**Background**

Builders of humanoid robots, and laboratories that study grasping and remote handling, need a right hand of human size that can use objects made for people. They want a dexterous five-finger robotic hand, delivered with its wrist mount. The maker is a precision machining shop with bench assembly. About 500 hands a year are planned.

**Goals**

- 22 axes, each driven and measured on its own: four in each finger, five in the thumb, one that cups the palm.
- Finger joints bend at least 80°, fingers spread at least 30° in all, and the thumb swings at least 100° across the palm and meets every fingertip.
- Hold 1 kg continuously in any attitude, shared as 0.2 kg at the middle of each fingertip's pad. Carry 2 kg at most, hooked over the four fingers' first links.
- Turn a finger joint by 90° within 0.25 s.
- Give way when pushed, and survive knocks.
- Know every joint's angle at power-up.

**Constraints**

- At most 210 mm from wrist face to middle fingertip. Palm without thumb at most 95 mm wide and 35 mm thick. The four fingers at most 23 mm wide and deep.
- At most 950 g with the wrist mount.
- Supply 15 to 65 V, normally 48 V, 200 W at peak, through an XT30 plug. Data by 1000BASE-T1, USB and RS-485. Only these two leads cross the wrist, and no wire shows outside.
- The arm's maker adds a pitch drive later. It needs a round room, 40 mm in diameter and 50 mm long, across the hand and 46 mm below the wrist face. Until then the wrist is rigid.
- Indoors, 10 to 35 °C, with dust and oily objects but no water. Outside below 60 °C in a 25 °C room.
- Cost to make: 7,000 euros. Expensive tools are possible only for parts needed by the thousand; simple two-plate moulds the shop makes itself.

---

## What one kilogram asks of each joint

The worst case is a straight finger held level, with 0.2 kg (1.96 N) on the pad, 16 mm beyond the end joint. Link masses are estimates.

- Knuckle: 1.96 N × 85.5 mm = 0.17 N m, plus 0.03 for the finger's weight: 0.20 N m.
- Spread, with the hand on edge: 1.96 N × 69 mm = 0.135 N m, plus 0.02: about 0.16 N m.
- Thumb swing: 1.96 N × 94 mm = 0.18 N m, plus about 0.04: about 0.22 N m.
- Hook of 2 kg: 4.9 N per finger, 30 mm from the knuckle, is 0.15 N m. If one finger takes it all, 0.59 N m.

So two ratings are needed: 0.17 N m for the outer joints, and 0.26 N m, with 0.78 at peak, for the knuckles, the palm's roll and the thumb's first four axes.

## Where 22 drives can live

| Option | Verdict |
|---|---|
| Motors in the forearm, with tendons | Tendons would cross the wrist, where only two leads may |
| Screw drives with linkages | Fine screws lock themselves, so a pushed finger doesn't give way |
| Motor and reducer across the finger, on the joint's axis | No room for a second stage. 1.2 mN m × 141 is 0.17 N m before any loss, too little for the knuckle |
| Motor along the link, bevel pair to a cross shaft | Chosen: the second stage also turns the corner |

Each drive becomes a closed joint module, 13.2 mm wide. The finger is a chain of modules with shells round them.

One size would be cheapest, but a module rated 0.17 N m can't hold the knuckle's 0.20, and the larger one is 16 mm deep where the small one takes 14.3. I use 13 small and 9 large modules. The cost aim decides that both share one motor, one reducer and one driver board.

## Torque and speed from a 10 mm motor

The motor gives 1.2 mN m at 0.38 A and 3.6 mN m for 2 s. A 141:1 planetary reducer and a 12:27 bevel pair make 317:1. At an estimated 70 %, 1.2 mN m × 317 × 0.7 = 0.27 N m, and 0.80 at peak. Small modules are limited by current to 0.17 and 0.34 N m. A worm would save a stage but could not be pushed back.

At 480° a second the motor turns at 25,400 rpm. That takes 8.4 V of back-EMF plus 2.5 V in the winding at rated current, within the 12 V rail.

At 0.78 N m the large gear's teeth carry 0.78 / 5.79 mm = 135 N. The bearing beside the gear takes about 93 N of it. The cross shaft runs in two ball bearings, 4 × 8 × 2 or 6 × 10 × 2.5 mm. The pinion is borne on both sides of its teeth, so the reducer's stub brings only torque.

## Knocks and angles

The reducer's ring sits in a waved spring band that slips at 0.2 or 0.45 N m. Times 2.25, that is 0.45 or 1.0 N m at the joint, 1.3 times its peak. A small module's band slips well below the reducer's 0.5 N m. A large one's, set within 10 %, may hold to 0.495, and the 0.5 is only calculated, so a lower setting must be worked out.

One magnet ring sits on the rotor and one on the cross shaft, and the driver board reads both. The shaft's four-pole ring is absolute over 180°, more than any joint's range.

## Links that close over a module

Apart from yokes, thumb carrier and fingertips, each link is two half shells, closed over its own module, with cheeks for the next shaft. The shaft's square ends are 0.04 mm over their sockets and pressed in dry. A looser fit would add play that the encoder can't see. Even the least press, 0.02 mm, and peak torque together put about 300 MPa on the flats (an estimate). That is above the yield of 6061-T6, so the shells are 7075-T6. The nominal press gives about 500 MPa by the same estimate, that alloy's own yield, so a lighter press must be worked out.

Front edges slope back so that two links fold to 90° with 0.5 mm between them, face to face. Ribbed NBR pads cover front and sides. Tape holds them, so they can be replaced.

## A palm that cups and carries the thumb

The knuckle modules stand tail down in the palm. The little finger has its own palm segment, which rolls by 30°. The thumb's opposition module lies across the palm, and its carrier swings in a recess between that module and a bearing in the wrist flange. The roll module hangs in the carrier, so two thumb axes cross in one place.

The flange has four M2 screws and two dowels. With 2 kg on the fingers the moment is about 2.6 N m (19.6 N × 108 mm, plus the hand's own weight), some 60 N on the worst screw. A split yoke clamps the flange's 28 mm spigot and holds a hollow drum for the pitch drive.

## Power and data past 22 hinges

A power board makes 12 V at 16 A in two converters, cooled through pads into the palm frame. A main board feeds each digit through a fuse. From there a flexible circuit 1.2 mm wide runs from module to module, wound round each shaft like a clock spring. A quarter turn spread over 39 mm bends the 0.05 mm copper by (1.57 / 39) × 0.025 = 0.1 %.

## Pieces, materials and processes

| Pieces | Material | Process and what it asks |
|---|---|---|
| Module housings, 22 | 6061-T6 | Milled; bores open from both sides and the tail |
| Bearing caps, 22 | 6061-T6 | Turned in one profile |
| Cross shafts, 22 | 42CrMo4 | Turned, squares milled |
| Bevel gears and pinions, 44 | 16MnCr5 | Metal injection moulded, case-hardened, seats ground; thousands a year repay the moulds |
| Link shells, knuckle halves, thumb carrier and yoke | 7075-T6 | Milled |
| Little-finger segment frame and cheek | 7075-T6 | Milled |
| Palm frame, covers, fingertip backs, flange, wrist yoke, cable guide | 6061-T6 | Milled |
| Wrist drum | 6061-T6 | Turned |
| Pads, 22 | NBR | Pressed in simple moulds; resists oil |
| Recess liner | PA12 | Printed, no tool |
| Stiffeners for the knuckles' flexible circuits, 4 | Stainless steel 304 | Laser-cut from shim |
| Boards | FR4 | Etched and reflowed |

Die-casting dies for so many different shells would not pay at 500 to 2,000 of each. Motors, reducers, bearings, magnets, spring bands and screws are bought; motor and reducer are made to order.

## Build and service

1. Build each module: bush, shaft with gear and a chosen shim, cap, magnet and far bearing, then pinion, reducer and motor from the tail, and the board last.
2. Build fingers from the tip inward. Close the halves over module and shaft, screw them, and lay on the pad.
3. Put thumb base, segment and fingers into the palm frame, then liner, boards, back cover and flange.
4. Mount the thumb from outside. Plug in the arm's leads and close the wrist yoke.

A fork in the gap beside a module lifts a cheek off its square. A module is exchanged whole.

## Check against the brief

| Target | Verdict |
|---|---|
| 22 axes | Met |
| Bend 80°, spread 30°, thumb swing 100° | Met: 90°, 37°, 120° |
| Thumb meets every fingertip | To be tested |
| 1 kg continuously | To be tested: by calculation every joint holds it, but the spread joint needs 0.16 of its 0.17 N m, and that rating rests on the estimated 70 % |
| 2 kg hooked | Met by calculation if the fingers share it evenly: 0.18 of 0.26 N m per knuckle, with the finger's own weight. A knuckle reaches its rating at 7.7 N, so uneven sharing must be tested |
| 90° in 0.25 s | 0.19 s at full speed; to be tested with acceleration |
| Gives way, survives knocks | To be tested |
| Angle at power-up | Met: absolute over 180°, widest range 120° |
| Length 210 mm | Met: 187 mm |
| Palm 95 × 35 mm | Met: 83 wide, 32 thick at the heel |
| Fingers 23 mm | Met: 19.6 wide over the pivot heads, 20.2 deep at the knuckle pad |
| 950 g | Not shown: 860 g is partly estimated and only 90 g below the limit; to be weighed |
| Supply, data, two leads, no wire outside | Met for voltage, data and leads; 200 W isn't shown, as 16 A × 12 V is 192 W before losses, so the joints' total current needs a lower limit; missed for wires: the flexible circuits can be seen in the open hinge gaps, and the arm's leads in the wrist yoke's window. Both places need covers before release, which the model still lacks. At a hinge they must come off for the fork and must not rub, as the spread joint has only 0.01 N m to spare; whether they fit between folded links, 0.5 mm apart, is still to be tried. At the window they must leave the leads a way out and the later pitch drive its swing, so the arm's maker has to say where the leads enter the arm and how far the wrist will pitch |
| Pitch drive 40 × 50 mm | Met: 44 mm bore, 56 mm long, 46 mm below the face. Until then the drum is pressed fast, but its grip is still to be worked out |
| 10 to 35 °C, dust, oily objects | To be tested: the pads resist oil, but the hinges are open to dust, which their covers must also keep out |
| Below 60 °C | To be tested; a rise of 28 K is estimated |
| 7,000 euros | Not costed, which must be done before release; served by shared drives, moulds only for gears and pads, and no dies |

There is no brake, so without power the hand goes limp and drops what it carries, up to 2 kg, perhaps on someone's foot. The modules have no room for brakes, so the manual forbids anyone to stand or reach below or beside a loaded hand. The hazard stays open: the buyer must say whether the robot can keep the hand powered until its load is set down.

These weak spots stay open:

- A pinch between fingertips alone holds only about 0.6 kg for long (an estimate); the buyer must say if that suffices.
- All digits at peak would draw 16.5 A, so they can't all peak together.
- The hinges are unsealed.
- The reducer's rating is calculated and needs a life test.
- The rotor magnet's field at its sensor has no margin and must be measured on the first modules, with the motor hot, as heat weakens it.

design.py (build123d, millimetres) builds the pieces and their assembly, and ends with product, the parts list, where each made piece names the folder of its shop programs. Its other words: bodies: what moves as one, the first standing still; joins: how the copies of a body hold; joints: a tree, each at 0 in the pose drawn; couples: gears, screws, belts and cables; cables: drawn only; order: each copy with the way it comes from, and how far; show: about six seconds of the product at work; stands: false if it is held, hung or bolted down; mounted: what a wall, door or bench holds; part_of: the larger machine; carries: the load of its use; yearly: how many are made in a year; spec: the ratings, loads, sizes and flows of such a product; drives: what moves each axis; tools: tool points with their payload; tolerances: datums, sizes and fits that matter, by piece. Part 1 of 3:

FILE: design.py
"""X runs across the palm toward the thumb, y out of the back of the hand, z toward the fingertips.
A link's origin lies on its inner joint, with z along the link and y toward its back."""

import math
from collections import defaultdict
from dataclasses import dataclass, replace
from functools import cache

from build123d import *


# ---------------------------------------------------------------- skeleton
WRIST = 74  # wrist face above the foot of the yoke
KNUCKLES = {"index": (27.5, 77.5, 3.5), "middle": (7, 88, 0), "ring": (-14, 81, -3.5), "little": (-35.5, 65.5, -9)}  # x, z, fan angle
KNUCKLE_LENGTH = 16.5  # bend axis to spread axis
FINGER_PITCH = 26.5  # first and middle link
TIP_LENGTH = 29.5
ROLL_X, ROLL_Z = -26.3, 34  # little-finger roll axis and the middle of its module
THUMB_X = 18  # opposition axis
THUMB_Z = 25.5  # thumb roll axis
OPPOSITION_Z = 44.2  # middle of the opposition module
YOKE_LENGTH, YOKE_RISE = 20, 5  # the thumb's base pivot from the opposition axis, and above the roll axis
THUMB_PITCH = 29

POSE = {"index": (1, 0, 2, 6), "middle": (1, 0, 0, 0), "ring": (54, 0, 49, 50), "little": (0, -5, -2, 0)}
THUMB_POSE = (-23, 2, 4, 33, 32)  # opposition, roll, base, knuckle, end
FINGER_RANGES = ((-11, 90), (-18.5, 18.5), (-3, 90), (0, 90))
THUMB_RANGES = ((-30, 90), (-35, 35), (-15, 75), (0, 90), (-5, 90))
ROLL_RANGE = (0, 30)

# ---------------------------------------------------------------- screws
M16, M16_CORE, M16_CLEAR = 1.6, 1.25, 1.8
M2, M2_CORE, M2_CLEAR = 2, 1.6, 2.2
M3, M3_CORE, M3_CLEAR = 3, 2.5, 3.4
HEAD_D, HEAD_H, HEAD_SEAT_D = 2.4, 0.5, 2.6  # JCIS 10-70 No. 0 pan head, M1.6
PIVOT_HEAD_D, PIVOT_HEAD_H, PIVOT_SEAT_D, PIVOT_LENGTH = 5, 0.6, 5.5, 4  # wafer head, M2
CAP_SEAT_D, CAP_SEAT_DEPTH = 4.2, 2.1  # ISO 4762 M2
DOWEL_D, DOWEL_LENGTH, DOWEL_PRESS, DOWEL_DRILL, REAMER_ROOM = 2, 4, 0.01, 1.8, 0.5


# ---------------------------------------------------------------- joint modules
@dataclass(frozen=True)
class Size:
    """A module's origin lies on the cross shaft, which runs along x; the motor lies along z and the driver board toward +y."""

    name: str
    front: float
    back: float
    nose: float  # head, beyond the shaft
    front_r: float
    back_r: float
    face: float  # shoulder for the reducer
    cap: tuple  # diameter of the bearing cap's seat, and x of its shoulder
    room: tuple  # diameter of the gear room, and x of its floor
    gear_module: float
    tooth_length: float
    gear: tuple  # x of the gear's face, of the floor of its square recess, of its hub's back and of its rim's back
    dog: tuple  # the shaft's square collar in that recess: width and corner radius
    passage: tuple  # diameter of the pinion's room, and z of its floor
    bush: tuple  # for the pinion's nose: bore and outside
    bearing: tuple  # bore, outside, width
    magnet: float
    magnet_h: float
    square: float  # the drive on each end of the shaft
    holes: tuple  # z of the tapped holes in both sides
    rated: float
    peak: float
    slip: float  # torque on the reducer's ring at which the overload clutch lets go
    waves: int  # of that clutch's ring

    @property
    def tail(self):
        return self.face + DRIVE_LENGTH

    @property
    def middle(self):
        """Diameter of the shaft between magnet and collar."""
        return self.bearing[0] + SHAFT_STEP

    @property
    def far_bearing(self):
        """x of the shoulder for the bearing behind the magnet."""
        return MAGNET_X - self.magnet_h - RUNNING_GAP

    @property
    def coil_room(self):
        """Diameter of the room for the flexible circuit's coil, and x of its floor, on which the far bearing's shield lies."""
        return self.bearing[1] + COIL_STEP, self.far_bearing - self.bearing[2] - SHIELD_GAP


MR84, MR106, HUB_BEARING, MR84ZZ = (4, 8, 2), (6, 10, 2.5), (10, 15, 3), (4, 8, 3)  # only the last is shielded; the others are shut in
SMALL = Size("Small", front=7, back=7.3, nose=6.5, front_r=5.3, back_r=6.5, face=7.6, cap=(11.8, 4.8), room=(11.3, 1.4), gear_module=0.4, tooth_length=1.6,
             gear=(1.6, 3.6, 4.4, 4.4), dog=(4.6, 1), passage=(6.1, 3.65), bush=(1.5, 2), bearing=MR84, magnet=7.3, magnet_h=1.5, square=3, holes=(9.6, 17.2), rated=0.17, peak=0.34, slip=0.2, waves=6)
LARGE = Size("Large", front=8, back=8, nose=7.9, front_r=7.2, back_r=6.5, face=9.1, cap=(14.7, 5.1), room=(14.3, 1.75), gear_module=0.5, tooth_length=2.1,
             gear=(1.95, 3.2, 4.1, 4.9), dog=(6.6, 1.5), passage=(7.4, 4.55), bush=(2, 2.5), bearing=MR106, magnet=9, magnet_h=1, square=4.5, holes=(7, 17.7), rated=0.26, peak=0.78, slip=0.45, waves=14)
JOINT_SPEED = 480  # degrees a second, 80 rpm
MODULE_HALF, EDGE_R, EDGE_FADE = 6.6, 1, 0.5  # the front edges are rounded; the radius runs out toward the nose
BOSS_X, BOSS_WALL, LIP_X, LIP_WIDTH = 7.2, 0.6, 6.8, 0.8  # the cap's boss, and the lip behind its bearing
LEAD_IN, SQUARE_LEAD = 0.2, 0.3  # at the mouth of a seat, and round the end of a square
BOND_PLAY = 0.02  # these thin rings would lose their clearance in a press fit, so they are bonded
WEB_X, MAGNET_X, RUNNING_GAP = -1.55, -1.7, 0.15  # toward -x the web ends at the first, and the magnet begins at the second
COIL_STEP, SHIELD_T, SHIELD_GAP = 0.6, 0.1, 0.1  # the far shield and the cap's lip stand so far from the shaft and from the inner ring
SHIM_T, SHIM_WIDTH = 0.1, 0.5  # between collar and near bearing; it is chosen at assembly, and sets the gear's depth of mesh
SHAFT_STEP, SHAFT_END, SHAFT_TAP, SQUARE_R, DOG_PLAY = 0.4, 8.65, 4.5, 0.5, 0.06
SQUARE_PRESS, FLAT_BAND = 0.04, 0.01  # a square is pressed dry into its socket; each flat of both is held to this band, and pairs under 0.02 of press are sorted out
CHEEK_X, SOCKET_X = 7.4, 8.7  # inner face of a cheek, floor of its square socket
PINION_TEETH, GEAR_TEETH, PRESSURE_ANGLE, PROFILE_SHIFT, BACKLASH = 12, 27, 20, 0.3, 0.025
PINION_SHOULDER_D, PINION_RELIEF, BUSH_LENGTH, BUSH_PRESS, BUSH_PLAY = 5.2, 0.25, 1.25, 0.01, 0.03
DRIVE_D, DRIVE_LENGTH, DRIVE_PLAY = 10.5, 11.1, 0.03
REDUCER_RATIO, REDUCER_LENGTH, STUB, STUB_R, STUB_LENGTH = 141, 5.4, 2.2, 0.3, 1.9  # its output is a square stub
OUTPUT_RING_D, OUTPUT_RING_Z, FIXED_RING_BORE = 9, (0.55, 2.8), 8.1  # the reducer's two toothed rings
CLUTCH_D, CLUTCH_Z, CLUTCH_T, CLUTCH_SPLIT = 9.7, (3.2, 5.1), 0.15, 0.6  # the tolerance ring and its groove
KEYWAY_D, KEYWAY_Y, CLUTCH_TAB = 1, -5.5, (0.7, 5.75)  # drilled beside the motor's bore, for that ring's tab: its width and reach
ROTOR_MAGNET, ROTOR_MAGNET_Z = (8, 10, 0.8), 5.55
BELL_D, STATOR_D, STATOR_Z, MOTOR_BASE_Z, ROTOR_SHAFT = 10.1, 8.1, (6.6, 9.6), 9.75, 1
LID_D, LID_T = 12, 0.15  # the flange of the motor's base
PHASE_X, PHASE_Z, PHASE_POST, PHASE_HOLE = (-1.5, 0, 1.5), 10.15, 0.5, 0.75  # the motor's three posts, soldered into the driver board
SIDE_HOLE_Y, SIDE_TAP, SIDE_DRILL, SIDE_REACH = 5.1, 2.5, 3.1, 4.65  # a side screw's tip stays so far from the middle
FRONT_HOLE, SECOND_FRONT_Z = (5, 17.8, 3.8, 4.4), 13.4  # x, z, tapped and drilled depth; the palm's front covers them
BACK_HOLE = (5.4, 10.5, 4.6, 5.2)
FRONT_DOWELS = ((2.5, 13), (-2.5, 18.6))  # x, z
DRIVER_Y, DRIVER_WIDTH, DRIVER_LENGTH, DRIVER_T, DRIVER_NOTCH, DRIVER_PLAY = 6.2, 8.3, 20.5, 0.8, (1.35, 4.8), 0.05  # the notch passes the large gear
HEAD_WINDOW, TAIL_WINDOW = (-3, 1, 0.4, 8.9, 5.15), (-3, 3, 14.4, 23, 4)  # room for the parts that face inward: x, y on the board, and the floor
HEAD_PLUG, TAIL_PLUG = (-1.5, 5.1), (-1.5, 17.2)  # x, y on the board's outer side
PLUG_H, BOARD_ROOM, BOARD_ROOM_Z = 0.6, 8.3, 1.5  # the parts on that side, and a plug with its circuit, stand 1.13 high at most
COIL_X, COIL_TURNS, NOTCH_X, NOTCH_WIDTH = -6.25, 3, -5.55, 1.5  # the flexible circuit's coil round the shaft, and its way out
WAIST_Z, WAIST_R = 9, 4.5  # the small housing is rounded here, to pass into a fingertip
FIT, SEAT_PLAY = 0.02, 0.08  # between a module and a wall that its screws pull on, or one that only guides it


# ---------------------------------------------------------------- links
@dataclass(frozen=True)
class Link:
    """Two half shells round a module, with cheeks for the next."""

    module: Size
    drives: Size  # the module whose shaft its cheeks hold
    pitch: float
    half: float
    back: float
    back_r: float
    front: float  # metal, under the pad
    room: float  # inside of the back wall
    cheek_r: float
    ribs: int
    skirt: float  # lower edge of its back, which stops it 2 degrees behind its range
    under: float  # half width of the metal under the pad's sides


FINGER = Link(SMALL, SMALL, FINGER_PITCH, 9.2, 10, 3, 7.9, 7.9, 5.2, 7, 0.9, 8.7)
THUMB = Link(LARGE, LARGE, THUMB_PITCH, 9.8, 12.5, 5, 8.9, 8.8, 5.2, 8, 0.6, 9)
THUMB_END = replace(THUMB, drives=SMALL)
WING, WING_Y = 0.8, 3  # a pad's side: thickness, rear edge
WING_LEAN = math.tan(math.radians(3.5))  # of its level edges, where the mould shuts
PAD_T, PAD_R, PAD_GAP, FRONT_R, RIB_DEPTH = 1.3, 3.1, 0.05, 1.5, 0.2
FOLD_GAP = 0.35
HEEL_Z, SKIRT_Y, BEVEL_Z = 5.7, 7.6, 5  # lower edge of a shell's side, where its skirt begins, and the top of the bevel on its back
FINGER_TIP_SKIRT, THUMB_TIP_SKIRT = 0.5, 1.25
LAP, LAP_PLAY = 0.6, 0.06  # the step in the seam, which lines the halves up
SCREW_SEAT = SIDE_REACH + 4  # floor of the counterbores for the 4 mm screws
TIE_Y, TIE_Z, TIE_SEAT, TIE_TAP, TIE_DRILL = 8.3, (13.4, 20.2), 5, 3.6, 4.2  # screws from half to half
FIRST_WALL_Z = 22  # the first link's back is thick up to here
KNUCKLE_R, KNUCKLE_TOP, KNUCKLE_FOOT, KNUCKLE_FRONT = 4.9, 17.4, 8.9, 8.7
KNUCKLE_CROWN, KNUCKLE_FLARE = 6.3, (8.1, 15)
KNUCKLE_RELIEF_Z = 14  # floor of the notch under the pad's side, in which the parts on the spread module's board swing
KNUCKLE_TIE, KNUCKLE_RIB = (8.3, 8.6), (6.6, 9.4)  # y, z of the screw and of the corner of its rib
SOCKET_TIE, SOCKET_TIE_SEAT, SOCKET_TIE_NOTCH = (8.7, 12.6), 6, 2.8  # a second screw keeps the split socket shut
STIFFENER_X, STIFFENER_WIDTH, STIFFENER_T, STIFFENER_R = (-4.3, 3.5), 3, 0.1, 0.5  # on the flexible circuit's tab
STIFFENER_SCREW = (-2.3, 10.4)  # x, z
KNUCKLE_PAD_Y, KNUCKLE_PAD_Z, KNUCKLE_PAD_R = 10.2, 12, 7.4

# Fingertips: z, half width, front, back
FINGER_TIP = ((0, 9, -8.9, 10.15), (11, 9.2, -9.5, 10.4), (16, 9, -9.2, 10.2), (20, 8.7, -8.3, 9.9), (23, 8.2, -6.7, 9.6),
              (26, 7.1, -3.6, 9.3), (28, 5.6, 0, 9), (29.1, 3.8, 3.2, 8.4), (TIP_LENGTH, 1.8, 5.3, 7.4))
THUMB_TIP = ((0, 9.7, -8.9, 13.7), (11, 9.8, -9.4, 13.2), (16, 9.6, -9.1, 12.7), (20, 9.2, -8.2, 12.2), (23, 8.6, -6.5, 11.7),
             (26, 7.5, -3.4, 11), (28, 6, 0, 10.2), (29.1, 4.1, 3.2, 9.2), (TIP_LENGTH, 2, 5.3, 7.8))
TIP_FULLNESS = 3.1  # 2 is an ellipse
TIP_SPLIT = ((3.3, 19), (6.4, TIP_LENGTH))  # y, z: the line between pad and back
TIP_PAD_Z, TIP_SEAT = 6.9, SIDE_REACH + 3
NAIL_Z, NAIL_HALF, NAIL_DEPTH = 14, 6.3, 0.4
WHORL_Z, WHORL_PITCH, WHORL_RINGS, WHORL_DEPTH = 19.2, 0.9, 10, 0.06  # fingerprint grooves

# Thumb base
CARRIER_HALF, CARRIER_FACE, CARRIER_SIDE, CARRIER_LIP = 8.8, 9.9, 9.4, 0.3
CARRIER_TOP, CARRIER_FOOT = (34.3, 36.8), (3, 5.1)  # the two arms, in the palm's z
CARRIER_ARM_R, CARRIER_SIDE_SEAT, PIVOT_PIN_D, PIVOT_PIN_LENGTH = 4.2, 8.8, MR84ZZ[0] - BOND_PLAY, 6
PIVOT_PIN_BORE = 2.5  # the driver reaches the opposition's screw through it
YOKE_BASE, YOKE_BAR, YOKE_FRONT, YOKE_BACK, YOKE_SCOOP = 10.1, 14, 8.2, 7.8, 8.85
YOKE_R, YOKE_NECK = 11.1, 15  # its base is round up to here, to roll in the recess
YOKE_SCREWS, YOKE_TAP, YOKE_DRILL = ((1.2, 11.7), (4.4, 12.2)), 3.4, 4  # y, z
HUB_D, HUB_LEAD, HUB_SEAT = HUB_BEARING[0] - BOND_PLAY, 0.3, 9.4  # it slides in its bearing, and has no shoulder
HUB_BEARING_SEAT = HUB_BEARING[1] + 0.06  # the outer ring finds its place on the hub, and compound sets it there
GUARD_Y, GUARD_ROOM, GUARD_Z, GUARD_EAR = 9.3, 8.7, (-7.5, 20.2), (-7.2, 9.4, 13)  # the cover over the roll module's board, in that module's frame; its ear: x, from z, to z
STOP_R, STOP_DEPTH, STOP_SLOT, STOP_ANGLE = 9.4, 2.5, 2.2, 36.5  # a dowel in the carrier runs in a slot of the yoke, and stops the roll at 37 degrees
BASE_STOP = -17  # the first link's skirt lands on the yoke's heel
FLEX_SLOT = (-3.9, -1.5, 1.5)  # floor, y and width of the flexible circuit's way through the hub

# ---------------------------------------------------------------- palm
# z, little-finger side, thumb side, front, front and back corner radius
PALM = ((-2, -26, 27.8, -17.3, 10, 10), (6, -30.5, 31.4, -15.6, 10, 9.5), (16, -34.8, 37, -13.5, 9, 6), (25, -37.4, 37.8, -11.4, 7, 4.5),
        (30, -38.6, 37.9, -11, 5.5, 4.5), (34, -39.4, 37.8, -11, 4.5, 4.5), (40, -40.4, 37.2, -11, 3.5, 4.5), (47, -41.4, 34.8, -11, 3, 4.5), (56, -42.8, 35.5, -11, 2.5, 4.5),
        (70, -45, 36.6, -11, 2.5, 4.5), (98, -46, 37.4, -11, 2.5, 4.5))
PALM_BACK, SEAM_Y, FLOOR_Y, COVER_FLOOR, HEEL_FLOOR, PALM_WALL = 14, -1.5, -8, 11.6, -12.2, 1.3
BASE_T = 2.7
PALM_SIDE, SEGMENT_SIDE, SEGMENT_FOOT, HEEL_TOP = -21, -24.7, 24.8, 24.2
WEB_T, WEB_HALF, WEB_Y, WEB_CORNER = 1.8, 5, 4.2, 3.4  # the cheeks on the roll shaft
ROLL_CHEEK_X, ROLL_CHEEK_Z, ROLL_CHEEK_SEAT, LEDGE_Z = -35.4, 44.6, 2.6, 42  # the upper one is screwed on a ledge
ROLL_CHEEK_SCREWS = ((-34, 43.3), (-30.6, 43.3))  # x, z
ROLL_STOP_X, ROLL_STOP_Z, ROLL_STOP_RAMP = PALM_SIDE - 0.45, (51, 56), 4  # a lug of the segment's cover lands on the back cover's floor, 2 degrees behind the roll's range
EDGE_DROP = {"index": 10.5, "middle": 9.5, "ring": 10.3, "little": 10.3}  # the palm's front edge, below each knuckle
SIDE_RISE = 7  # the side wall's top edge climbs so much from front to back
TAB_RISE, TAB_HALF, TAB_R = 7.2, 9.3, 4  # the back cover's tab over each knuckle
TAB_STOP_Y, TAB_STOP_HALF, TAB_STOP_Z = 11.95, 7.8, 5  # a rebate inside each tab stops the knuckle 2 degrees behind its range
BRACKET_DROP, BRACKET_T, BRACKET_Y, BRACKET_FOOT = {1: 5.6, -1: 7.3}, 1.8, 6, 19  # the far bracket ends under the bearing cap
VALLEYS, VALLEY_R, VALLEY_DEPTH, VALLEY_START = ((17.5, 12), (-3.5, -2), (-23.5, -16)), 15, 1.3, 10  # x at the knuckles and at the wrist
RECESS_Z, RECESS_BACK, WELL_R, HEAD_ROOM_X = (14.2, 37.4), 10.5, 12.2, 26.6
RECESS = ((50, 46), (7, 46, 5), (-3.5, 30, 10), (-1.5, 17, 6), (6, 3), (50, 3))  # x, z
PAD_SINK, PAD_PROUD, PAD_BORDER = 0.6, 1, 1.2
PAD_MIDDLE = {"palm": 60, "heel": 12, "segment": 48}
WAVE_CENTRE, WAVE_PITCH, WAVE_WIDTH, WAVE_DEPTH = (-50, 105), 4.4, 3.8, 0.55
FRONT_SEAT, COVER_SEAT = -9.8, 12  # floors of the counterbores
LINER_R, LINER_T, LINER_Y, LINER_Z = 12.1, 0.9, 10.6, 9.4
MAIN_BOARD = ((-19, 3.2), (3, 3.2), (3, 37.2), (9.7, 37.2), (9.7, 59.5), (-19, 59.5))  # x, z
POWER_BOARD = ((-26.4, 3.2), (1.5, 3.2), (1.5, 26.4), (-19.3, 26.4), (-19.3, 22.4), (-31.6, 22.4), (-31.6, 14))  # x, z
POWER_Y, POWER_POSTS, POST_D = -3, ((-15, 5), (-10.3, 20.3)), 4.4
CONVERTERS = ((-17.3, 10.9), (-17.3, 18.7))  # x, z of the middle of each, under the power board
CHIP, CHIP_AT = (3.5, 5.5, 1), (2.35, 0)  # its controller: width, length, height; x, z from that middle
TRANSISTOR, TRANSISTORS_AT = (3.3, 3.3, 1), ((-2.35, 1.95), (-2.35, -1.95))  # its upper and lower switch
THERMAL_PAD = (8, 7, 5)  # free; it is squeezed to 4 between these and the frame
SPACER = (M16_CLEAR, 3.5, 0.3)  # under the main board, which so clears the plugs of the modules that it lies on
MAIN_Y = LARGE.back + SPACER[2]
BOARD_T, POST_TAP, POST_DRILL = 1, 4.6, 5.2
# x, z of the main board's sockets, of the pins of the supply's plug and of the power board's wires
SOCKETS = {"index": (4.9, 55.6), "middle": (-4.5, 55.6), "ring": (-13.9, 55.6), "thumb": (-0.6, 32.8), "little": (-0.6, 23.8),
           "host": (-3.1, 6.5), "power": (-14.4, 16.1)}
SUPPLY_PINS, SUPPLY_LEGS = ((-3.1, 14.6), (-8.1, 14.6)), ((-0.1, 4.6), (-11.1, 4.6))  # XT30PW-M
SUPPLY_PIN_HOLE, SUPPLY_LEG_HOLE = 1.9, 1
OUTLET_WIRES = tuple((-28.7, SOCKETS["power"][1] + offset) for offset in (-5, -3, -1, 1, 3, 5))
OUTLET_HOLE, WIRE_D = 1.05, 1.3  # AWG 20 in PTFE
RIBBON_T = 0.7  # the host socket's flat lead, eight times AWG 32
PLUG_OPENING = (-12.5, 3.5, -4, 8.8, 2)  # in the base wall, for the supply's plug and the host's lead

# ---------------------------------------------------------------- wrist
WRIST_Y = -1.5
FLANGE_PLATE, FLANGE_T = (-26, 27.3, -16, 13, 9.3), 3.4
FLANGE_SCREWS, FLANGE_DOWELS = ((-20, -6), (-20, 5), (16, -11), (16, 8)), ((-20.5, -12.5), (21.8, -12.8))
SPIGOT_D, SPIGOT_BORE, SPIGOT_Z, SPIGOT_LEAD = 28, 24, -12, 0.5
PIVOT_BOSS_D, PIVOT_BEARING_Z = 10.6, -0.4
SHELF_X, SHELF_T, TIE_HOLE_D, TIE_HOLES = 0.2, 1.5, 2.2, ((2.3, WRIST_Y - 2.5), (2.3, WRIST_Y + 2.5))  # across the spigot's mouth; a tie through it grips both of the arm's leads
HOST_X, HOST_BODY, HOST_NOSE, HOST_PLAY = 6.5, (5, 15.2, 5.5), (4.4, 8.6), 0.1  # the host's socket on that shelf
HOST_SCREWS = ((HOST_X, WRIST_Y - 6.2), (HOST_X, WRIST_Y + 6.2))
# z, half width, half depth, corner radius
WRIST_YOKE = ((-0.8, 28, 18.5, 15), (-4.8, 31.5, 23, 19), (-46, 36.3, 28, 16))
WINDOW_HALF, WINDOW_TOP, WINDOW_R, CLAMP_GAP = 24, -13, 6, 0.15
CLAMP_Y, CLAMP_Z, CLAMP_SEAT, CLAMP_SEAT_D, CLAMP_TAP, CLAMP_DRILL = 18.3, -8, 14, 5.8, 7, 8
DRUM_Z, DRUM_D, DRUM_WALL, DRUM_SPIGOT_D, DRUM_SPIGOT, DRUM_PRESS = -46, 51, 1.5, 47, 4, 0.09
GUIDE_X, GUIDE_T, GUIDE_ANGLES, GUIDE_HOLE, GUIDE_SEAT, GUIDE_END_R = (-19, -10), 4, (-46, 40), 1.5, 27.5, 2


# ================================================================ sketches and features
PLANES = {"X": Plane.YZ, "Y": Plane.XZ, "Z": Plane.XY}  # sketches are drawn in (y, z), (x, z) and (x, y)
CUT, KEEP = Mode.SUBTRACT, Mode.INTERSECT


def outline(*corners):
    """A closed sketch through corners (u, v) or (u, v, radius)."""
    points, runs = [Vector(c[0], c[1]) for c in corners], []
    for k, here in enumerate(points):
        back, ahead = (points[k - 1] - here).normalized(), (points[(k + 1) % len(points)] - here).normalized()
        radius, half = corners[k][2] if len(corners[k]) > 2 else 0, math.radians(back.get_angle(ahead)) / 2
        reach = radius / math.tan(half)
        crown = here + (back + ahead).normalized() * (radius / math.sin(half) - radius) if radius else None
        runs.append((here + back * reach, crown, here + ahead * reach))
    edges = []
    for (start, crown, end), (following, _, _) in zip(runs, runs[1:] + runs[:1]):
        if crown is not None:
            edges.append(Edge.make_three_point_arc(start, crown, end))
        if (following - end).length > 1e-6:
            edges.append(Edge.make_line(end, following))
    return Face(Wire(edges))


def box(u0, u1, v0, v1, radius=0):
    return outline((u0, v0, radius), (u1, v0, radius), (u1, v1, radius), (u0, v1, radius))


def disc(diameter, u=0, v=0):
    return Face(Wire.make_circle(diameter / 2, Plane((u, v, 0))))


def both_sides(*corners):
    """The corners and their mirror images, as one outline."""
    return outline(*corners, *((-c[0], *c[1:]) for c in reversed(corners)))


def on(axis, level, sketch):
    """The sketch, laid square to an axis at that level."""
    return PLANES[axis].offset(-level if axis == "Y" else level) * sketch


def prism(axis, start, end, *sketches, mode=Mode.ADD):
    """Extrudes sketches along an axis from one level to another."""
    way = [math.copysign(axis == a, end - start) for a in "XYZ"]
    return extrude([on(axis, start, s) for s in sketches], abs(end - start), dir=way, mode=mode)


def turned(*corners, mode=Mode.ADD):
    """Revolves an outline of (radius, z) about z."""
    return revolve(on("Y", 0, outline(*corners)), Axis.Z, mode=mode)


def drill(axis, start, end, diameter, *spots):
    prism(axis, start, end, *(disc(diameter, *spot) for spot in spots), mode=CUT)


def tap(axis, start, way, thread, core, tapped, drilled, *spots):
    """A blind tapped hole, from a face at start, the way +1 or -1."""
    drill(axis, start, start + way * tapped, thread, *spots)
    drill(axis, start, start + way * drilled, core, *spots)


def counterbore(axis, outside, seat, inside, *spots, head=HEAD_SEAT_D, shank=M16_CLEAR):
    drill(axis, outside, seat, head, *spots)
    drill(axis, seat, inside, shank, *spots)


def dowel_holes(axis, start, way, depth, *spots, play=0):
    """Blind and reamed."""
    drill(axis, start, start + way * depth, DOWEL_D + play, *spots)
    drill(axis, start, start + way * (depth + REAMER_ROOM), DOWEL_DRILL, *spots)


def square(width, u=0, v=0, radius=SQUARE_R):
    return box(u - width / 2, u + width / 2, v - width / 2, v + width / 2, radius)


def polar(radius, degrees):
    return radius * math.cos(math.radians(degrees)), radius * math.sin(math.radians(degrees))


def between(rows, at, key=lambda row: row[0]):
    """A row on the curves that pass through the given rows and never overshoot them."""
    steps = [key(b) - key(a) for a, b in zip(rows, rows[1:])]
    rates = [[(v - u) / h for u, v in zip(a, b)] for a, b, h in zip(rows, rows[1:], steps)]
    slopes = [rates[0], *([2 * p * q / (p + q) if p * q > 0 else 0 for p, q in zip(a, b)] for a, b in zip(rates, rates[1:])), rates[-1]]
    k = max([0] + [i for i in range(len(steps)) if key(rows[i]) <= at])
    h = steps[k]
    t = (at - key(rows[k])) / h
    return [(1 + 2 * t) * (1 - t) ** 2 * a + t * (1 - t) ** 2 * h * p + t * t * (3 - 2 * t) * b + t * t * (t - 1) * h * q
            for a, b, p, q in zip(rows[k], rows[k + 1], slopes[k], slopes[k + 1])]


# ================================================================ joint module
def driver_start(size):
    return size.tail - DRIVER_LENGTH


def driver_outline(start=0, play=0, beyond=0):
    half, (x, y), end = DRIVER_WIDTH / 2 + play, DRIVER_NOTCH, start + DRIVER_LENGTH + beyond
    return outline(*((*corner, 1) for corner in ((-half, start - play), (x + play, start - play), (x + play, start + y - play), (half, start + y - play), (half, end), (-half, end))))


def notch(size):
    """z of both edges of the way from the coil to the driver board."""
    edge = size.coil_room[0] / 2 + 0.2
    return edge - NOTCH_WIDTH, edge


def rounded_front(size):
    """The outline whose edges are rounded: it is the block's in front, and draws away from it round the nose."""
    nose = -size.nose - EDGE_FADE
    return outline((-size.front, size.tail + 3), (-size.front, nose, size.front_r + EDGE_FADE), (size.back + 3, nose), (size.back + 3, size.tail + 3))


def front_holes(*levels):
    return [(side * FRONT_HOLE[0], z) for z in levels for side in (-1, 1)]


def housing(size):
    """A web parts the gear room on the cap's side from the magnet, bearing and coil on the far side. The motor's bore comes from the tail; the driver board lies in the back."""
    start, shaft = driver_start(size), (0, 0)
    with BuildPart() as part:
        prism("X", -MODULE_HALF, MODULE_HALF, rounded_front(size))
        fillet(part.edges().group_by(Axis.X)[0] + part.edges().group_by(Axis.X)[-1], EDGE_R)
        prism("X", -MODULE_HALF - 1, MODULE_HALF + 1, outline((-size.front, size.tail), (-size.front, -size.nose, size.front_r),
                                                              (size.back, -size.nose, size.back_r), (size.back, size.tail)), mode=KEEP)
        for diameter, floor in (size.cap, size.room):
            drill("X", MODULE_HALF, floor, diameter, shaft)
        drill("X", MODULE_HALF, WEB_X, size.middle + 0.2, shaft)
        drill("X", -MODULE_HALF, WEB_X, size.magnet + 2 * RUNNING_GAP, shaft)
        drill("X", -MODULE_HALF, size.far_bearing, size.bearing[1] + BOND_PLAY, shaft)
        drill("X", -MODULE_HALF, size.coil_room[1], size.coil_room[0], shaft)
        prism("X", -MODULE_HALF, NOTCH_X, box(0, size.back + 1, *notch(size)), mode=CUT)
        for diameter, floor in ((DRIVE_D + DRIVE_PLAY, size.face), (MR84[1] + BOND_PLAY, size.face - MR84[2]), size.passage, (size.bush[1], 0)):
            drill("Z", size.tail, floor, diameter, (0, 0))
        drill("Z", size.tail, size.face + CLUTCH_Z[0] - 0.3, KEYWAY_D, (0, KEYWAY_Y))
        prism("Y", DRIVER_Y, size.back, driver_outline(start, DRIVER_PLAY, beyond=2), mode=CUT)
        for x0, x1, y0, y1, floor in (HEAD_WINDOW, TAIL_WINDOW):
            prism("Y", floor, size.back, box(x0, x1, start + y0, start + y1, 1), mode=CUT)
        prism("Y", DRIVER_Y + DRIVER_T, size.back, box(-MODULE_HALF, 0, *notch(size)), mode=CUT)
        for side in (-1, 1):
            tap("X", side * MODULE_HALF, -side, M16, M16_CORE, SIDE_TAP, SIDE_DRILL, *((SIDE_HOLE_Y, z) for z in size.holes))
        if size is SMALL:
            prism("Z", WAIST_Z, size.tail, box(-10, 10, -10, 0) - waist(), mode=CUT)
        else:
            x, z, tapped, drilled = BACK_HOLE
            tap("Y", size.back, -1, M16, M16_CORE, tapped, drilled, (-x, z), (x, z))
            tap("Y", -size.front, 1, M16, M16_CORE, *FRONT_HOLE[2:], *front_holes(FRONT_HOLE[1], SECOND_FRONT_Z))
            dowel_holes("Y", -size.front, 1, DOWEL_LENGTH / 2, *FRONT_DOWELS, play=BOND_PLAY)
    return part.part


def waist():
    return both_sides((MODULE_HALF, 12), (MODULE_HALF, -SMALL.front, WAIST_R))


def make_small_housing():
    return housing(SMALL)


def make_large_housing():
    return housing(LARGE)


def cap(size):
    """A plug that is bonded against the housing's shoulder, takes the gear's thrust, and shields its bearing down to the shaft; z is the module's x."""
    r, face, seat = (size.cap[0] - BOND_PLAY) / 2, size.cap[1], (size.bearing[1] + BOND_PLAY) / 2
    boss, lip, eye, relief = size.bearing[1] / 2 + BOSS_WALL, size.bearing[1] / 2 - LIP_WIDTH, size.bearing[0] / 2 + SHIELD_GAP, LIP_X + SHIELD_GAP
    with BuildPart() as part:
        turned((seat + LEAD_IN, face), (r, face), (r, MODULE_HALF), (boss, MODULE_HALF), (boss, BOSS_X), (eye, BOSS_X), (eye, relief), (lip, relief),
               (lip, LIP_X), (seat, LIP_X), (seat, face + LEAD_IN))
    return part.part


def make_small_cap():
    return cap(SMALL)


def make_large_cap():
    return cap(LARGE)


def collar(size):
    """x of both faces of the shaft's square collar: the gear lies against one, the shim and the near bearing against the other."""
    return size.gear[1], LIP_X - size.bearing[2] - SHIM_T


def shim(size):
    """Bore, outside and thickness; it bears on the inner ring only."""
    return size.bearing[0], size.bearing[0] + 2 * SHIM_WIDTH, SHIM_T


def shield(size):
    """Bore, outside and thickness of the washer that shuts the far bearing off from the coil."""
    return size.bearing[0] + 2 * SHIELD_GAP, round(size.coil_room[0] - 0.1, 1), SHIELD_T


def cross_shaft(size):
    """Hollow, with a square drive and an M2 thread at each end.
    The least press puts about 200 MPa on the flats, and the joint's peak adds 100 at most, so they never lift. A fork in the gap beside the module lifts a cheek off."""
    journal, middle, (width, corner) = (size.bearing[0] - BOND_PLAY) / 2, (size.middle - BOND_PLAY) / 2, size.dog
    with BuildPart() as part:
        prism("Z", -SHAFT_END, SHAFT_END, square(size.square + SQUARE_PRESS))
        chamfer(part.edges().group_by(Axis.Z)[0] + part.edges().group_by(Axis.Z)[-1], SQUARE_LEAD)
        turned((0, -CHEEK_X), (journal, -CHEEK_X), (journal, MAGNET_X), (middle, MAGNET_X), (middle, collar(size)[0]), (journal, collar(size)[0]), (journal, CHEEK_X), (0, CHEEK_X))
        prism("Z", *collar(size), square(width - DOG_PLAY, radius=corner))
        for way in (-1, 1):
            tap("Z", -way * SHAFT_END, way, M2, M2_CORE, SHAFT_TAP, SHAFT_END, (0, 0))
    return part.part


def make_cross_shaft():
    return cross_shaft(SMALL)


def make_large_cross_shaft():
    return cross_shaft(LARGE)


def bevel_cones(size, teeth, shift):
    """Cone distance, and the pitch, tip and root angles in radians."""
    m = size.gear_module
    distance = m * math.hypot(PINION_TEETH, GEAR_TEETH) / 2
    pitch = math.asin(m * teeth / 2 / distance)
    return distance, pitch, pitch + math.atan(m * (1 + shift) / distance), pitch - math.atan(m * (1.25 - shift) / distance)


def bevel_gaps(size, teeth, shift, near, far):
    """The tooth gaps of a straight bevel wheel with spherical involute flanks; the apex is the origin."""
    _, pitch, tip, root = bevel_cones(size, teeth, shift)
    alpha = math.radians(PRESSURE_ANGLE)
    base = math.asin(math.sin(pitch) * math.cos(alpha))

    def involute(cone):
        return math.acos(math.cos(cone) / math.cos(base)) / math.sin(base) - math.acos(math.tan(base) / math.tan(cone)) if cone > base else 0

    def flank(cone, side, z):
        half = (math.pi / 2 - 2 * shift * math.tan(alpha) + BACKLASH / size.gear_module) / teeth - involute(pitch) + involute(cone)
        return Vector(z * math.tan(cone) * math.cos(half), side * z * math.tan(cone) * math.sin(half), z)

    def section(z):
        cones = (root, (root + tip) / 2, tip + 0.01)
        left, right = [flank(c, 1, z) for c in cones], [flank(c, -1, z) for c in reversed(cones)]
        mouth = Edge.make_three_point_arc(left[-1], Vector(z * math.tan(cones[-1]), 0, z), right[0])
        return Wire([Edge.make_three_point_arc(*left), mouth, Edge.make_three_point_arc(*right), Edge.make_line(right[-1], left[0])])

    gap = Solid.make_loft([section(near), section(far)], ruled=True)
    return [gap.rotate(Axis.Z, 360 * k / teeth) for k in range(teeth)]


def tooth_tips(size, teeth, shift):
    """(radius, z) of a tooth's tip at the toe and at the heel."""
    distance, _, tip, _ = bevel_cones(size, teeth, shift)
    return [(reach * math.sin(tip), reach * math.cos(tip)) for reach in (distance - size.tooth_length, distance)]


def gear_back(size):
    """(radius, z) over the gear's back, from the rim inward: the large one's hub is set back for its bearing."""
    _, _, hub, rim = size.gear
    step = size.bearing[1] / 2 + 0.2
    return [(tooth_tips(size, GEAR_TEETH, -PROFILE_SHIFT)[1][0], rim), *([(step + 0.3, rim), (step, hub)] if rim > hub else []), (0, hub)]


def bevel_gear(size, stock=0):
    """Centred by its ground bore, placed and driven by the shaft's square collar, and bonded."""
    toe, heel = tooth_tips(size, GEAR_TEETH, -PROFILE_SHIFT)
    face, floor, hub, rim = size.gear
    with BuildPart() as part:
        turned((0, face), (toe[0] - 0.35, face), toe, heel, *gear_back(size))
        add(bevel_gaps(size, GEAR_TEETH, -PROFILE_SHIFT, 1, rim), mode=CUT)
        prism("Z", floor, hub, square(size.dog[0], radius=size.dog[1]), mode=CUT)
        drill("Z", face, floor, size.middle - 2 * stock, (0, 0))
    return part.part


def make_small_bevel_gear():
    return bevel_gear(SMALL)


def make_large_bevel_gear():
    return bevel_gear(LARGE)


def pinion_back(size):
    """(radius, z) from the pinion's heel to the shoulder that sets its depth of mesh."""
    back = size.face - MR84[2]
    return (tooth_tips(size, PINION_TEETH, PROFILE_SHIFT)[1][0], back - PINION_RELIEF), (PINION_SHOULDER_D / 2, back)


def pinion_journals(size):
    """(diameter, from z, to z) of its nose, which runs in a bush, and of its neck, which is bonded in a ball bearing."""
    toe, _ = tooth_tips(size, PINION_TEETH, PROFILE_SHIFT)
    return (size.bush[0] - BUSH_PLAY, size.passage[1] - BUSH_LENGTH, toe[1]), (MR84[0] - BOND_PLAY, size.face - MR84[2], size.face)


def pinion(size, stock=0):
    """Borne on both sides of its teeth, so that the reducer's stub brings only torque. The larger nose puts 10 MPa on its bush at rating, and 31 at peak."""
    toe, heel = tooth_tips(size, PINION_TEETH, PROFILE_SHIFT)
    rim, shoulder = pinion_back(size)
    with BuildPart() as part:
        turned((0, toe[1]), toe, heel, rim, shoulder, (0, shoulder[1]))
        add(bevel_gaps(size, PINION_TEETH, PROFILE_SHIFT, toe[1] - 0.2, shoulder[1] + 0.2), mode=CUT)
        for diameter, start, end in pinion_journals(size):
            prism("Z", start, end, disc(diameter + 2 * stock))
        prism("Z", size.face - STUB_LENGTH - 0.1, size.face, square(STUB + 0.03, radius=STUB_R), mode=CUT)
    return part.part


def make_small_pinion():
    return pinion(SMALL)


def make_large_pinion():
    return pinion(LARGE)


def make_ring(bore, outside, height):
    with BuildPart() as part:
        prism("Z", 0, height, disc(outside) - disc(bore))
    return part.part


def make_inner_ring(bore, outside, width):
    eye, race, c = bore / 2, (bore + 0.3 * (outside - bore)) / 2, 0.12
    with BuildPart() as part:
        turned((eye + c, 0), (race, 0), (race, width), (eye + c, width), (eye, width - c), (eye, c))
    return part.part


def make_outer_ring(bore, outside, width):
    """With the balls and their cage."""
    inner, race, r, c = (bore + 0.3 * (outside - bore)) / 2 + 0.02, (bore + 0.7 * (outside - bore)) / 2, outside / 2, 0.12
    with BuildPart() as part:
        turned((inner, 0.15), (race, 0.15), (race, 0), (r - c, 0), (r, c), (r, width - c), (r - c, width), (race, width), (race, width - 0.15), (inner, width - 0.15))
    return part.part


# The reducer and the motor stand on the housing's shoulder, at z = 0.
def make_reducer_ring():
    """The case. Its fixed teeth lie under the clutch's groove, and the output ring turns in front of them."""
    r, groove, (low, high), teeth = DRIVE_D / 2, CLUTCH_D / 2, CLUTCH_Z, FIXED_RING_BORE / 2
    room, floor, roof = OUTPUT_RING_D / 2 + 0.05, OUTPUT_RING_Z[0] - 0.05, OUTPUT_RING_Z[1] + 0.05
    with BuildPart() as part:
        turned((1.6, 0.1), (3.4, 0.1), (3.4, 0), (r, 0), (r, low), (groove, low), (groove, high), (r, high), (r, REDUCER_LENGTH), (teeth, REDUCER_LENGTH),
               (teeth, roof), (room, roof), (room, floor), (1.6, floor))
    return part.part


def make_reducer_carrier():
    """The output ring with its stub, and the planets in their cage."""
    with BuildPart() as part:
        prism("Z", -STUB_LENGTH, 0, square(STUB, radius=STUB_R))
        prism("Z", 0, OUTPUT_RING_Z[0], disc(3.1))
        prism("Z", *OUTPUT_RING_Z, disc(OUTPUT_RING_D))
        prism("Z", OUTPUT_RING_Z[1], 4.15, disc(FIXED_RING_BORE - 0.2))
    return part.part


def make_reducer_sun():
    with BuildPart() as part:
        prism("Z", 4.2, REDUCER_LENGTH - 0.1, disc(1.8) - disc(ROTOR_SHAFT + BOND_PLAY))
    return part.part


def make_tolerance_ring(size):
    """The overload clutch: a split, waved spring band between the reducer's ring and the housing, as fitted. Its waves are pressed down by 0.15, and each gives 55 N and 0.032 N m.
    A tab in the housing's keyway keeps it still, so it slips only on the reducer's hardened, greased groove."""
    inner, crest, pitch = CLUTCH_D / 2, (DRIVE_D + DRIVE_PLAY) / 2 + 0.02, 360 / size.waves
    low, high, (width, reach) = CLUTCH_Z[0] + 0.05, CLUTCH_Z[1] - 0.05, CLUTCH_TAB
    with BuildPart() as part:
        prism("Z", low, high, disc(CLUTCH_D + 2 * CLUTCH_T) - disc(CLUTCH_D - 0.02))
        wave = outline(*(polar(r, angle) for r, angle in ((inner + 0.05, -9), (crest, -2), (crest, 2), (inner + 0.05, 9))))
        prism("Z", low + 0.25, high - 0.25, *(Rot(0, 0, k * pitch) * wave for k in range(size.waves)))
        prism("Z", low, low + CLUTCH_T, box(-width / 2, width / 2, -reach, -inner - 0.05))
        prism("Z", *CLUTCH_Z, Rot(0, 0, pitch / 2) * box(0, DRIVE_D, -CLUTCH_SPLIT / 2, CLUTCH_SPLIT / 2), mode=CUT)
    return part.part

def make_motor_stator():
    """The wound stack on its base, whose flange shuts the housing's tail."""
    (start, end), eye, base, lid = STATOR_Z, ROTOR_SHAFT / 2 + 0.02, DRIVE_D / 2, DRIVE_LENGTH + LID_T
    with BuildPart() as part:
        turned((eye, start), (STATOR_D / 2, start), (STATOR_D / 2, end), (1.5, end), (1.5, MOTOR_BASE_Z), (base, MOTOR_BASE_Z), (base, DRIVE_LENGTH), (LID_D / 2, DRIVE_LENGTH),
               (LID_D / 2, lid), (0, lid), (0, DRIVE_LENGTH), (eye, DRIVE_LENGTH))
        prism("Y", 3.5, DRIVER_Y + DRIVER_T, *(disc(PHASE_POST, x, PHASE_Z) for x in PHASE_X))
    return part.part


def make_motor_rotor():
    """A bell round the stator, with a seat for the encoder's ring."""
    (start, end), shaft, hub, room, face = STATOR_Z, ROTOR_SHAFT / 2, (ROTOR_MAGNET[0] - BOND_PLAY) / 2, STATOR_D / 2 + 0.1, ROTOR_MAGNET_Z + ROTOR_MAGNET[2]
    with BuildPart() as part:
        turned((0, 4.25), (shaft, 4.25), (shaft, ROTOR_MAGNET_Z), (hub, ROTOR_MAGNET_Z), (hub, face), (BELL_D / 2, face), (BELL_D / 2, end), (room, end), (room, start - 0.1),
               (shaft, start - 0.1), (shaft, DRIVE_LENGTH - 0.2), (0, DRIVE_LENGTH - 0.2))
    return part.part


def phase_holes():
    return [(x, round(DRIVER_LENGTH - DRIVE_LENGTH + PHASE_Z, 2)) for x in PHASE_X]


def make_driver_board():
    """Its sensors face the magnets; y runs from the head's end to the tail."""
    with BuildPart() as part:
        prism("Z", 0, DRIVER_T, driver_outline())
        drill("Z", 0, DRIVER_T, PHASE_HOLE, *phase_holes())
    return part.part


# ================================================================ bought screws
def make_small_head_screw(length, thread=M16, head=HEAD_D, height=HEAD_H):
    """With a six-lobe socket."""
    with BuildPart() as part:
        turned((0, -length), (thread / 2 - 0.15, -length), (thread / 2, 0.15 - length), (thread / 2, 0), (head / 2, 0),
               (head / 2, height - 0.15), (head / 2 - 0.15, height), (0, height))
        prism("Z", height, height - 0.4 * thread, outline(*((*polar((0.3 if k % 2 else 0.5) * thread, 30 * k), 0.08 * thread) for k in range(12))), mode=CUT)
    return part.part


def make_cap_screw(thread, length, head, key):
    r, lead = thread / 2, 0.12 * thread
    with BuildPart() as part:
        turned((0, -length), (r - lead, -length), (r, lead - length), (r, 0), (head / 2, 0), (head / 2, 0.9 * thread), (head / 2 - 0.1 * thread, thread), (0, thread))
        with BuildSketch(Plane.XY.offset(thread)):
            RegularPolygon(key / 2, 6, major_radius=False)
        extrude(amount=-0.55 * thread, mode=CUT)
    return part.part


def make_dowel(diameter, length, bore=0):
    r, lead = diameter / 2, diameter / 10
    with BuildPart() as part:
        turned((bore / 2, 0), (r - lead, 0), (r, lead), (r, length - lead), (r - lead, length), (bore / 2, length))
    return part.part


# ================================================================ fingers and thumb
# Half shells are drawn on the side +1 (toward the thumb) or -1; they meet at x = 0.
def fold(front):
    """How far from a hinge a face at that depth must end, for the links to fold to a right angle."""
    return front + FOLD_GAP


def skirt(back, edge):
    """The lower edge of a shell, behind the cheek that it swings round, and the bevel on its back."""
    return (2.5, HEEL_Z, 1.5), (SKIRT_Y, edge), ((SKIRT_Y + back) / 2, edge), (back, BEVEL_Z)


def throat(link):
    """Where the sloping front edge runs into the cheek."""
    return -link.cheek_r, link.pitch - fold(link.cheek_r)


def link_side(link, lower_edge):
    r, top = link.cheek_r, link.pitch + link.cheek_r
    shoulder = r * math.tan(math.radians(22.5))
    return outline((-link.front, fold(link.front)), (FOLD_GAP - HEEL_Z, HEEL_Z), *lower_edge, (link.back, link.pitch - 0.3), (shoulder + r - 0.4, link.pitch + 0.4, 2),
                   (shoulder, top, r), (-r, top, r), (*throat(link), 1.5), (-link.front, link.pitch - fold(link.front)))


def wing_edge(link, gap=0):
    """The rear edge of a pad's side, from below."""
    return (0.5 - gap, HEEL_Z * (1 + WING_LEAN)), (WING_Y - gap, HEEL_Z + 1.6, 1.5), (WING_Y - gap, link.pitch - 9.2 - gap, 2), (-link.cheek_r, link.pitch - 4.3 - gap)


def half_shell(link, side, lower_edge):
    """The outside of a half shell, with the recess for the pad."""
    under = link.under
    with BuildPart() as part:
        prism("X", 0, side * link.half, link_side(link, lower_edge))
        prism("Z", -1, 2 * link.pitch, both_sides((link.half, -20), (link.half, link.back, link.back_r)), mode=KEEP)
        edge = wing_edge(link)
        prism("X", side * under, side * link.half, outline((-20, 0), (edge[0][0], 0), *edge, (-20, edge[-1][1])), mode=CUT)
        corner = box(-20, 20, -20, -link.cheek_r) - both_sides((under, 0), (under, -link.front, FRONT_R))
        prism("Z", 0, link.pitch, corner, mode=CUT)
    return part.part


def side_screw(link):
    """Length of the screws into a module's sides, and the floor of their counterbores."""
    length = 4.5 if link.module is LARGE else 4
    return length, SIDE_REACH + length


def straight_shell(link, side):
    """Half of a link whose module lies straight in it, held by two screws in the side. A lip on one half lies in a rebate of the other."""
    size, lap = link.module, (link.room + link.back) / 2
    with BuildPart() as part:
        add(half_shell(link, side, skirt(link.back, link.skirt)))
        if side > 0:
            prism("X", -LAP, 0, link_side(link, skirt(link.back, link.skirt)) & box(link.room, lap, -5, 40))
        else:
            prism("X", -LAP - LAP_PLAY, 0, box(0, lap + LAP_PLAY, -5, 40), mode=CUT)
        prism("X", 0, side * (MODULE_HALF + FIT), box(-size.front - FIT, link.room, -5, link.pitch), mode=CUT)
        prism("X", 0, side * CHEEK_X, box(-12, link.room, size.tail + 0.3, link.pitch + 10, 1.5), mode=CUT)
        if size is SMALL:  # room for the driver board's back
            prism("X", -side, side * DRIVER_WIDTH / 2, box(0, BOARD_ROOM, BOARD_ROOM_Z, size.tail + 2, 1.5), mode=CUT)
        else:
            prism("X", 0, side * link.half, disc(M2_CLEAR, 0, link.pitch), mode=CUT)
            drill("X", side * link.half, side * FINGER.half, PIVOT_SEAT_D, (0, link.pitch))
        prism("X", 0, side * SOCKET_X, square(link.drives.square, 0, link.pitch), mode=CUT)
        counterbore("X", side * link.half, side * side_screw(link)[1], 0, *((SIDE_HOLE_Y, z) for z in size.holes))
    return part.part


def make_middle_shell_near():
    return straight_shell(FINGER, 1)


def make_middle_shell_far():
    return straight_shell(FINGER, -1)


def make_thumb_shell_near():
    return straight_shell(THUMB, -1)


def make_thumb_shell_far():
    return straight_shell(THUMB, 1)


def make_thumb_end_shell_near():
    return straight_shell(THUMB_END, -1)


def make_thumb_end_shell_far():
    return straight_shell(THUMB_END, 1)


def ties(side, spots):
    """Screws through the far half into the near half."""
    if side > 0:
        tap("X", 0, 1, M16, M16_CORE, TIE_TAP, TIE_DRILL, *spots)
    else:
        counterbore("X", -FINGER.half, -TIE_SEAT, 0, *spots)


def board_room(start=-2):
    return box(-DRIVER_WIDTH / 2, DRIVER_WIDTH / 2, start, SMALL.tail + 1, 1.5)


def first_shell(side):
    """Half of the first link: its module is turned a quarter, to spread the finger."""
    link, wall, front = FINGER, MODULE_HALF + FIT, -MODULE_HALF - SEAT_PLAY
    with BuildPart() as part:
        add(half_shell(link, side, ((0.5, HEEL_Z, 1.5), (5.4, HEEL_Z - 1.1), (wall, KNUCKLE_CROWN + 0.4, 1), (link.back, KNUCKLE_CROWN + 1.1))))
        prism("X", 0, side * CHEEK_X, outline((front, 0), (wall, 0), (wall, FIRST_WALL_Z), (link.room, FIRST_WALL_Z + 1.5, 2), (link.room, 40),
                                              (-12, 40), (-12, SMALL.tail), (front, SMALL.tail)), mode=CUT)
        prism("X", 0, side * SOCKET_X, square(SMALL.square, 0, link.pitch), mode=CUT)
        ties(side, [(TIE_Y, z) for z in TIE_Z])
        if side < 0:  # room for the driver board's back, and the module's screws
            prism("X", 0, -BOARD_ROOM, board_room(), mode=CUT)
            counterbore("Y", link.back, SCREW_SEAT, 0, *((-SIDE_HOLE_Y, z) for z in SMALL.holes))
    return part.part


def make_first_shell_near():
    return first_shell(1)


def make_first_shell_far():
    return first_shell(-1)


def pad_room(half, front):
    """The metal that a pad lies on."""
    return both_sides((half - WING, 20), (half - WING, -front, FRONT_R))


def ribs(crest, low, high, count):
    """Corners (y, z, radius) of a wavy face, from one crest down to another."""
    half = (high - low) / (count - 1) / 2
    rise = 1.6 * RIB_DEPTH
    radius = 0.45 * math.hypot(half, rise) * half / rise
    return [(-crest + RIB_DEPTH / 2 + (rise if k % 2 else -rise) / 2, high - k * half, radius) for k in range(1, 2 * count - 2)]


def pad_side(link):
    """A link's pad, seen from the side."""
    crest = link.front + PAD_T
    low, high = fold(crest), link.pitch - fold(crest)
    return outline((-crest, low), (FOLD_GAP - HEEL_Z, HEEL_Z), *wing_edge(link, PAD_GAP), throat(link), (-crest, high), *ribs(crest, low, high, link.ribs))


def link_pad(link):
    """Wraps the front and both sides, with ribs across."""
    crest, half = link.front + PAD_T, link.under + WING
    with BuildPart() as part:
        prism("X", -half, half, pad_side(link))
        prism("Z", 0, link.pitch, both_sides((half, 20), (half, -crest - 0.05, PAD_R)), mode=KEEP)
        prism("Z", 0, link.pitch, pad_room(half, link.front), mode=CUT)
    return part.part


def make_finger_pad():
    return link_pad(FINGER)


def make_thumb_pad():
    return link_pad(THUMB)


def knuckle_wing(gap=0):
    return (-KNUCKLE_R, KNUCKLE_FOOT + gap), (WING_Y - gap, KNUCKLE_PAD_Z + 0.3 + gap, 2), (WING_Y - gap, KNUCKLE_TOP - (WING_Y + KNUCKLE_FRONT) * WING_LEAN)


def knuckle_front(half, crown):
    """Seen from the front: square shoulders, and a round crown over the spread axis."""
    return box(-half, half, -10, KNUCKLE_TOP) + disc(2 * crown, 0, KNUCKLE_LENGTH)


def knuckle_half(side):
    """A cheek for the knuckle's shaft below, and half a socket for each end of the spread shaft above."""
    half, back, r, top, heel = FINGER.half, FINGER.back, KNUCKLE_R, KNUCKLE_LENGTH + KNUCKLE_CROWN, 6
    corner, spread = r * math.tan(math.radians(36)), SMALL.square / 2
    with BuildPart() as part:
        prism("X", 0, side * half, outline((-r, -r, r), (corner, -r, r), (corner + (r + heel) * math.tan(math.radians(18)), heel, 1.5),
                                           (back, heel), (back, top), (-KNUCKLE_FRONT, top), (-KNUCKLE_FRONT, KNUCKLE_FOOT), (-r, KNUCKLE_FOOT, 1.5)))
        prism("Z", -r, top, both_sides((half, -20), (half, back, FINGER.back_r)), mode=KEEP)
        prism("Y", -10, 11, knuckle_front(half, KNUCKLE_CROWN), mode=KEEP)
        prism("X", 0, side * CHEEK_X, outline((-CHEEK_X, -r), (back, -r), (back, heel), (KNUCKLE_RIB[0], heel), KNUCKLE_RIB, (CHEEK_X, KNUCKLE_RIB[1] + 1.2, 1.5),
                                              (CHEEK_X, top), (-CHEEK_X, top)), mode=CUT)
        prism("X", 0, side * KNUCKLE_FLARE[0], box(-CHEEK_X, CHEEK_X, KNUCKLE_FLARE[1], top + 5, 1.5), mode=CUT)
        prism("X", 0, side * half, box(-CHEEK_X, WING_Y, KNUCKLE_FLARE[1], top + 5, 1.5), mode=CUT)
        prism("X", side * (half - WING), side * half, outline((-20, heel), (-r, heel), *knuckle_wing(), (WING_Y, top), (-20, top)), mode=CUT)
        prism("Z", KNUCKLE_FOOT, top, box(-20, 20, -20, -r) - pad_room(half, KNUCKLE_FRONT), mode=CUT)
        prism("X", 0, side * spread, box(-12, SOCKET_X + 0.05, KNUCKLE_LENGTH - spread, KNUCKLE_LENGTH + spread, SQUARE_R), mode=CUT)
        counterbore("Y", back, back - PIVOT_HEAD_H, 0, (0, KNUCKLE_LENGTH), head=PIVOT_SEAT_D, shank=M2_CLEAR)
        prism("X", 0, side * SOCKET_X, square(LARGE.square), mode=CUT)
        drill("X", 0, side * half, M2_CLEAR, (0, 0))
        ties(side, [KNUCKLE_TIE, SOCKET_TIE] if side > 0 else [KNUCKLE_TIE])
        if side < 0:
            prism("X", 0, -half, box(-WING_Y, WING_Y, KNUCKLE_RELIEF_Z, top, 1.5), mode=CUT)
            counterbore("X", -half, -SOCKET_TIE_SEAT, 0, SOCKET_TIE, head=SOCKET_TIE_NOTCH)
            drill("Y", -KNUCKLE_FRONT, 0, M16, STIFFENER_SCREW)
    return part.part


def make_knuckle_half_near():
    return knuckle_half(1)


def make_knuckle_half_far():
    return knuckle_half(-1)


def make_circuit_tab():
    """Stiffens the tab by which the knuckle's flexible circuit is screwed to its yoke; the tab's fold round the wall's edge is left out"""
    with BuildPart() as part:
        prism("Z", 0, STIFFENER_T, box(*STIFFENER_X, -STIFFENER_WIDTH / 2, STIFFENER_WIDTH / 2, STIFFENER_R))
        drill("Z", 0, STIFFENER_T, M16_CLEAR, (STIFFENER_SCREW[0], 0))
    return part.part


def make_knuckle_pad():
    """A round cushion over the spread axis, with arched ribs."""
    half, crest, top = FINGER.half, KNUCKLE_PAD_Y, KNUCKLE_LENGTH + KNUCKLE_PAD_R
    arch_z, low, high = 0, 13.4, 22
    with BuildPart() as part:
        prism("X", -half, half, outline((-crest - 0.4, KNUCKLE_PAD_Z + 1.4), (-KNUCKLE_FRONT - 0.5, KNUCKLE_PAD_Z), (-KNUCKLE_FRONT, KNUCKLE_PAD_Z), *knuckle_wing(PAD_GAP),
                                        (-KNUCKLE_FRONT, KNUCKLE_TOP), (-KNUCKLE_FRONT, top), (-crest - 0.4, top)))
        prism("Z", 0, top, both_sides((half, 20), (half, -crest - 0.1, 3.8)), mode=KEEP)
        prism("Y", -12, 12, knuckle_front(half + 1, KNUCKLE_PAD_R - 0.05), mode=KEEP)
        prism("Z", 0, top, pad_room(half, KNUCKLE_FRONT), mode=CUT)
        face = outline((-crest, low - 3), (-12, low - 3), (-12, top + 1), (-KNUCKLE_FRONT - 0.3, top + 1), (-crest, high, 1), *ribs(crest, low, high, 5), (-crest, low, 1))
        revolve(on("X", 0, face), Axis((0, 0, arch_z), (0, 1, 0)), mode=CUT)
    return part.part


def tip_split(z):
    (y0, z0), (y1, z1) = TIP_SPLIT
    return y0 + (y1 - y0) * max(z - z0, 0) / (z1 - z0)
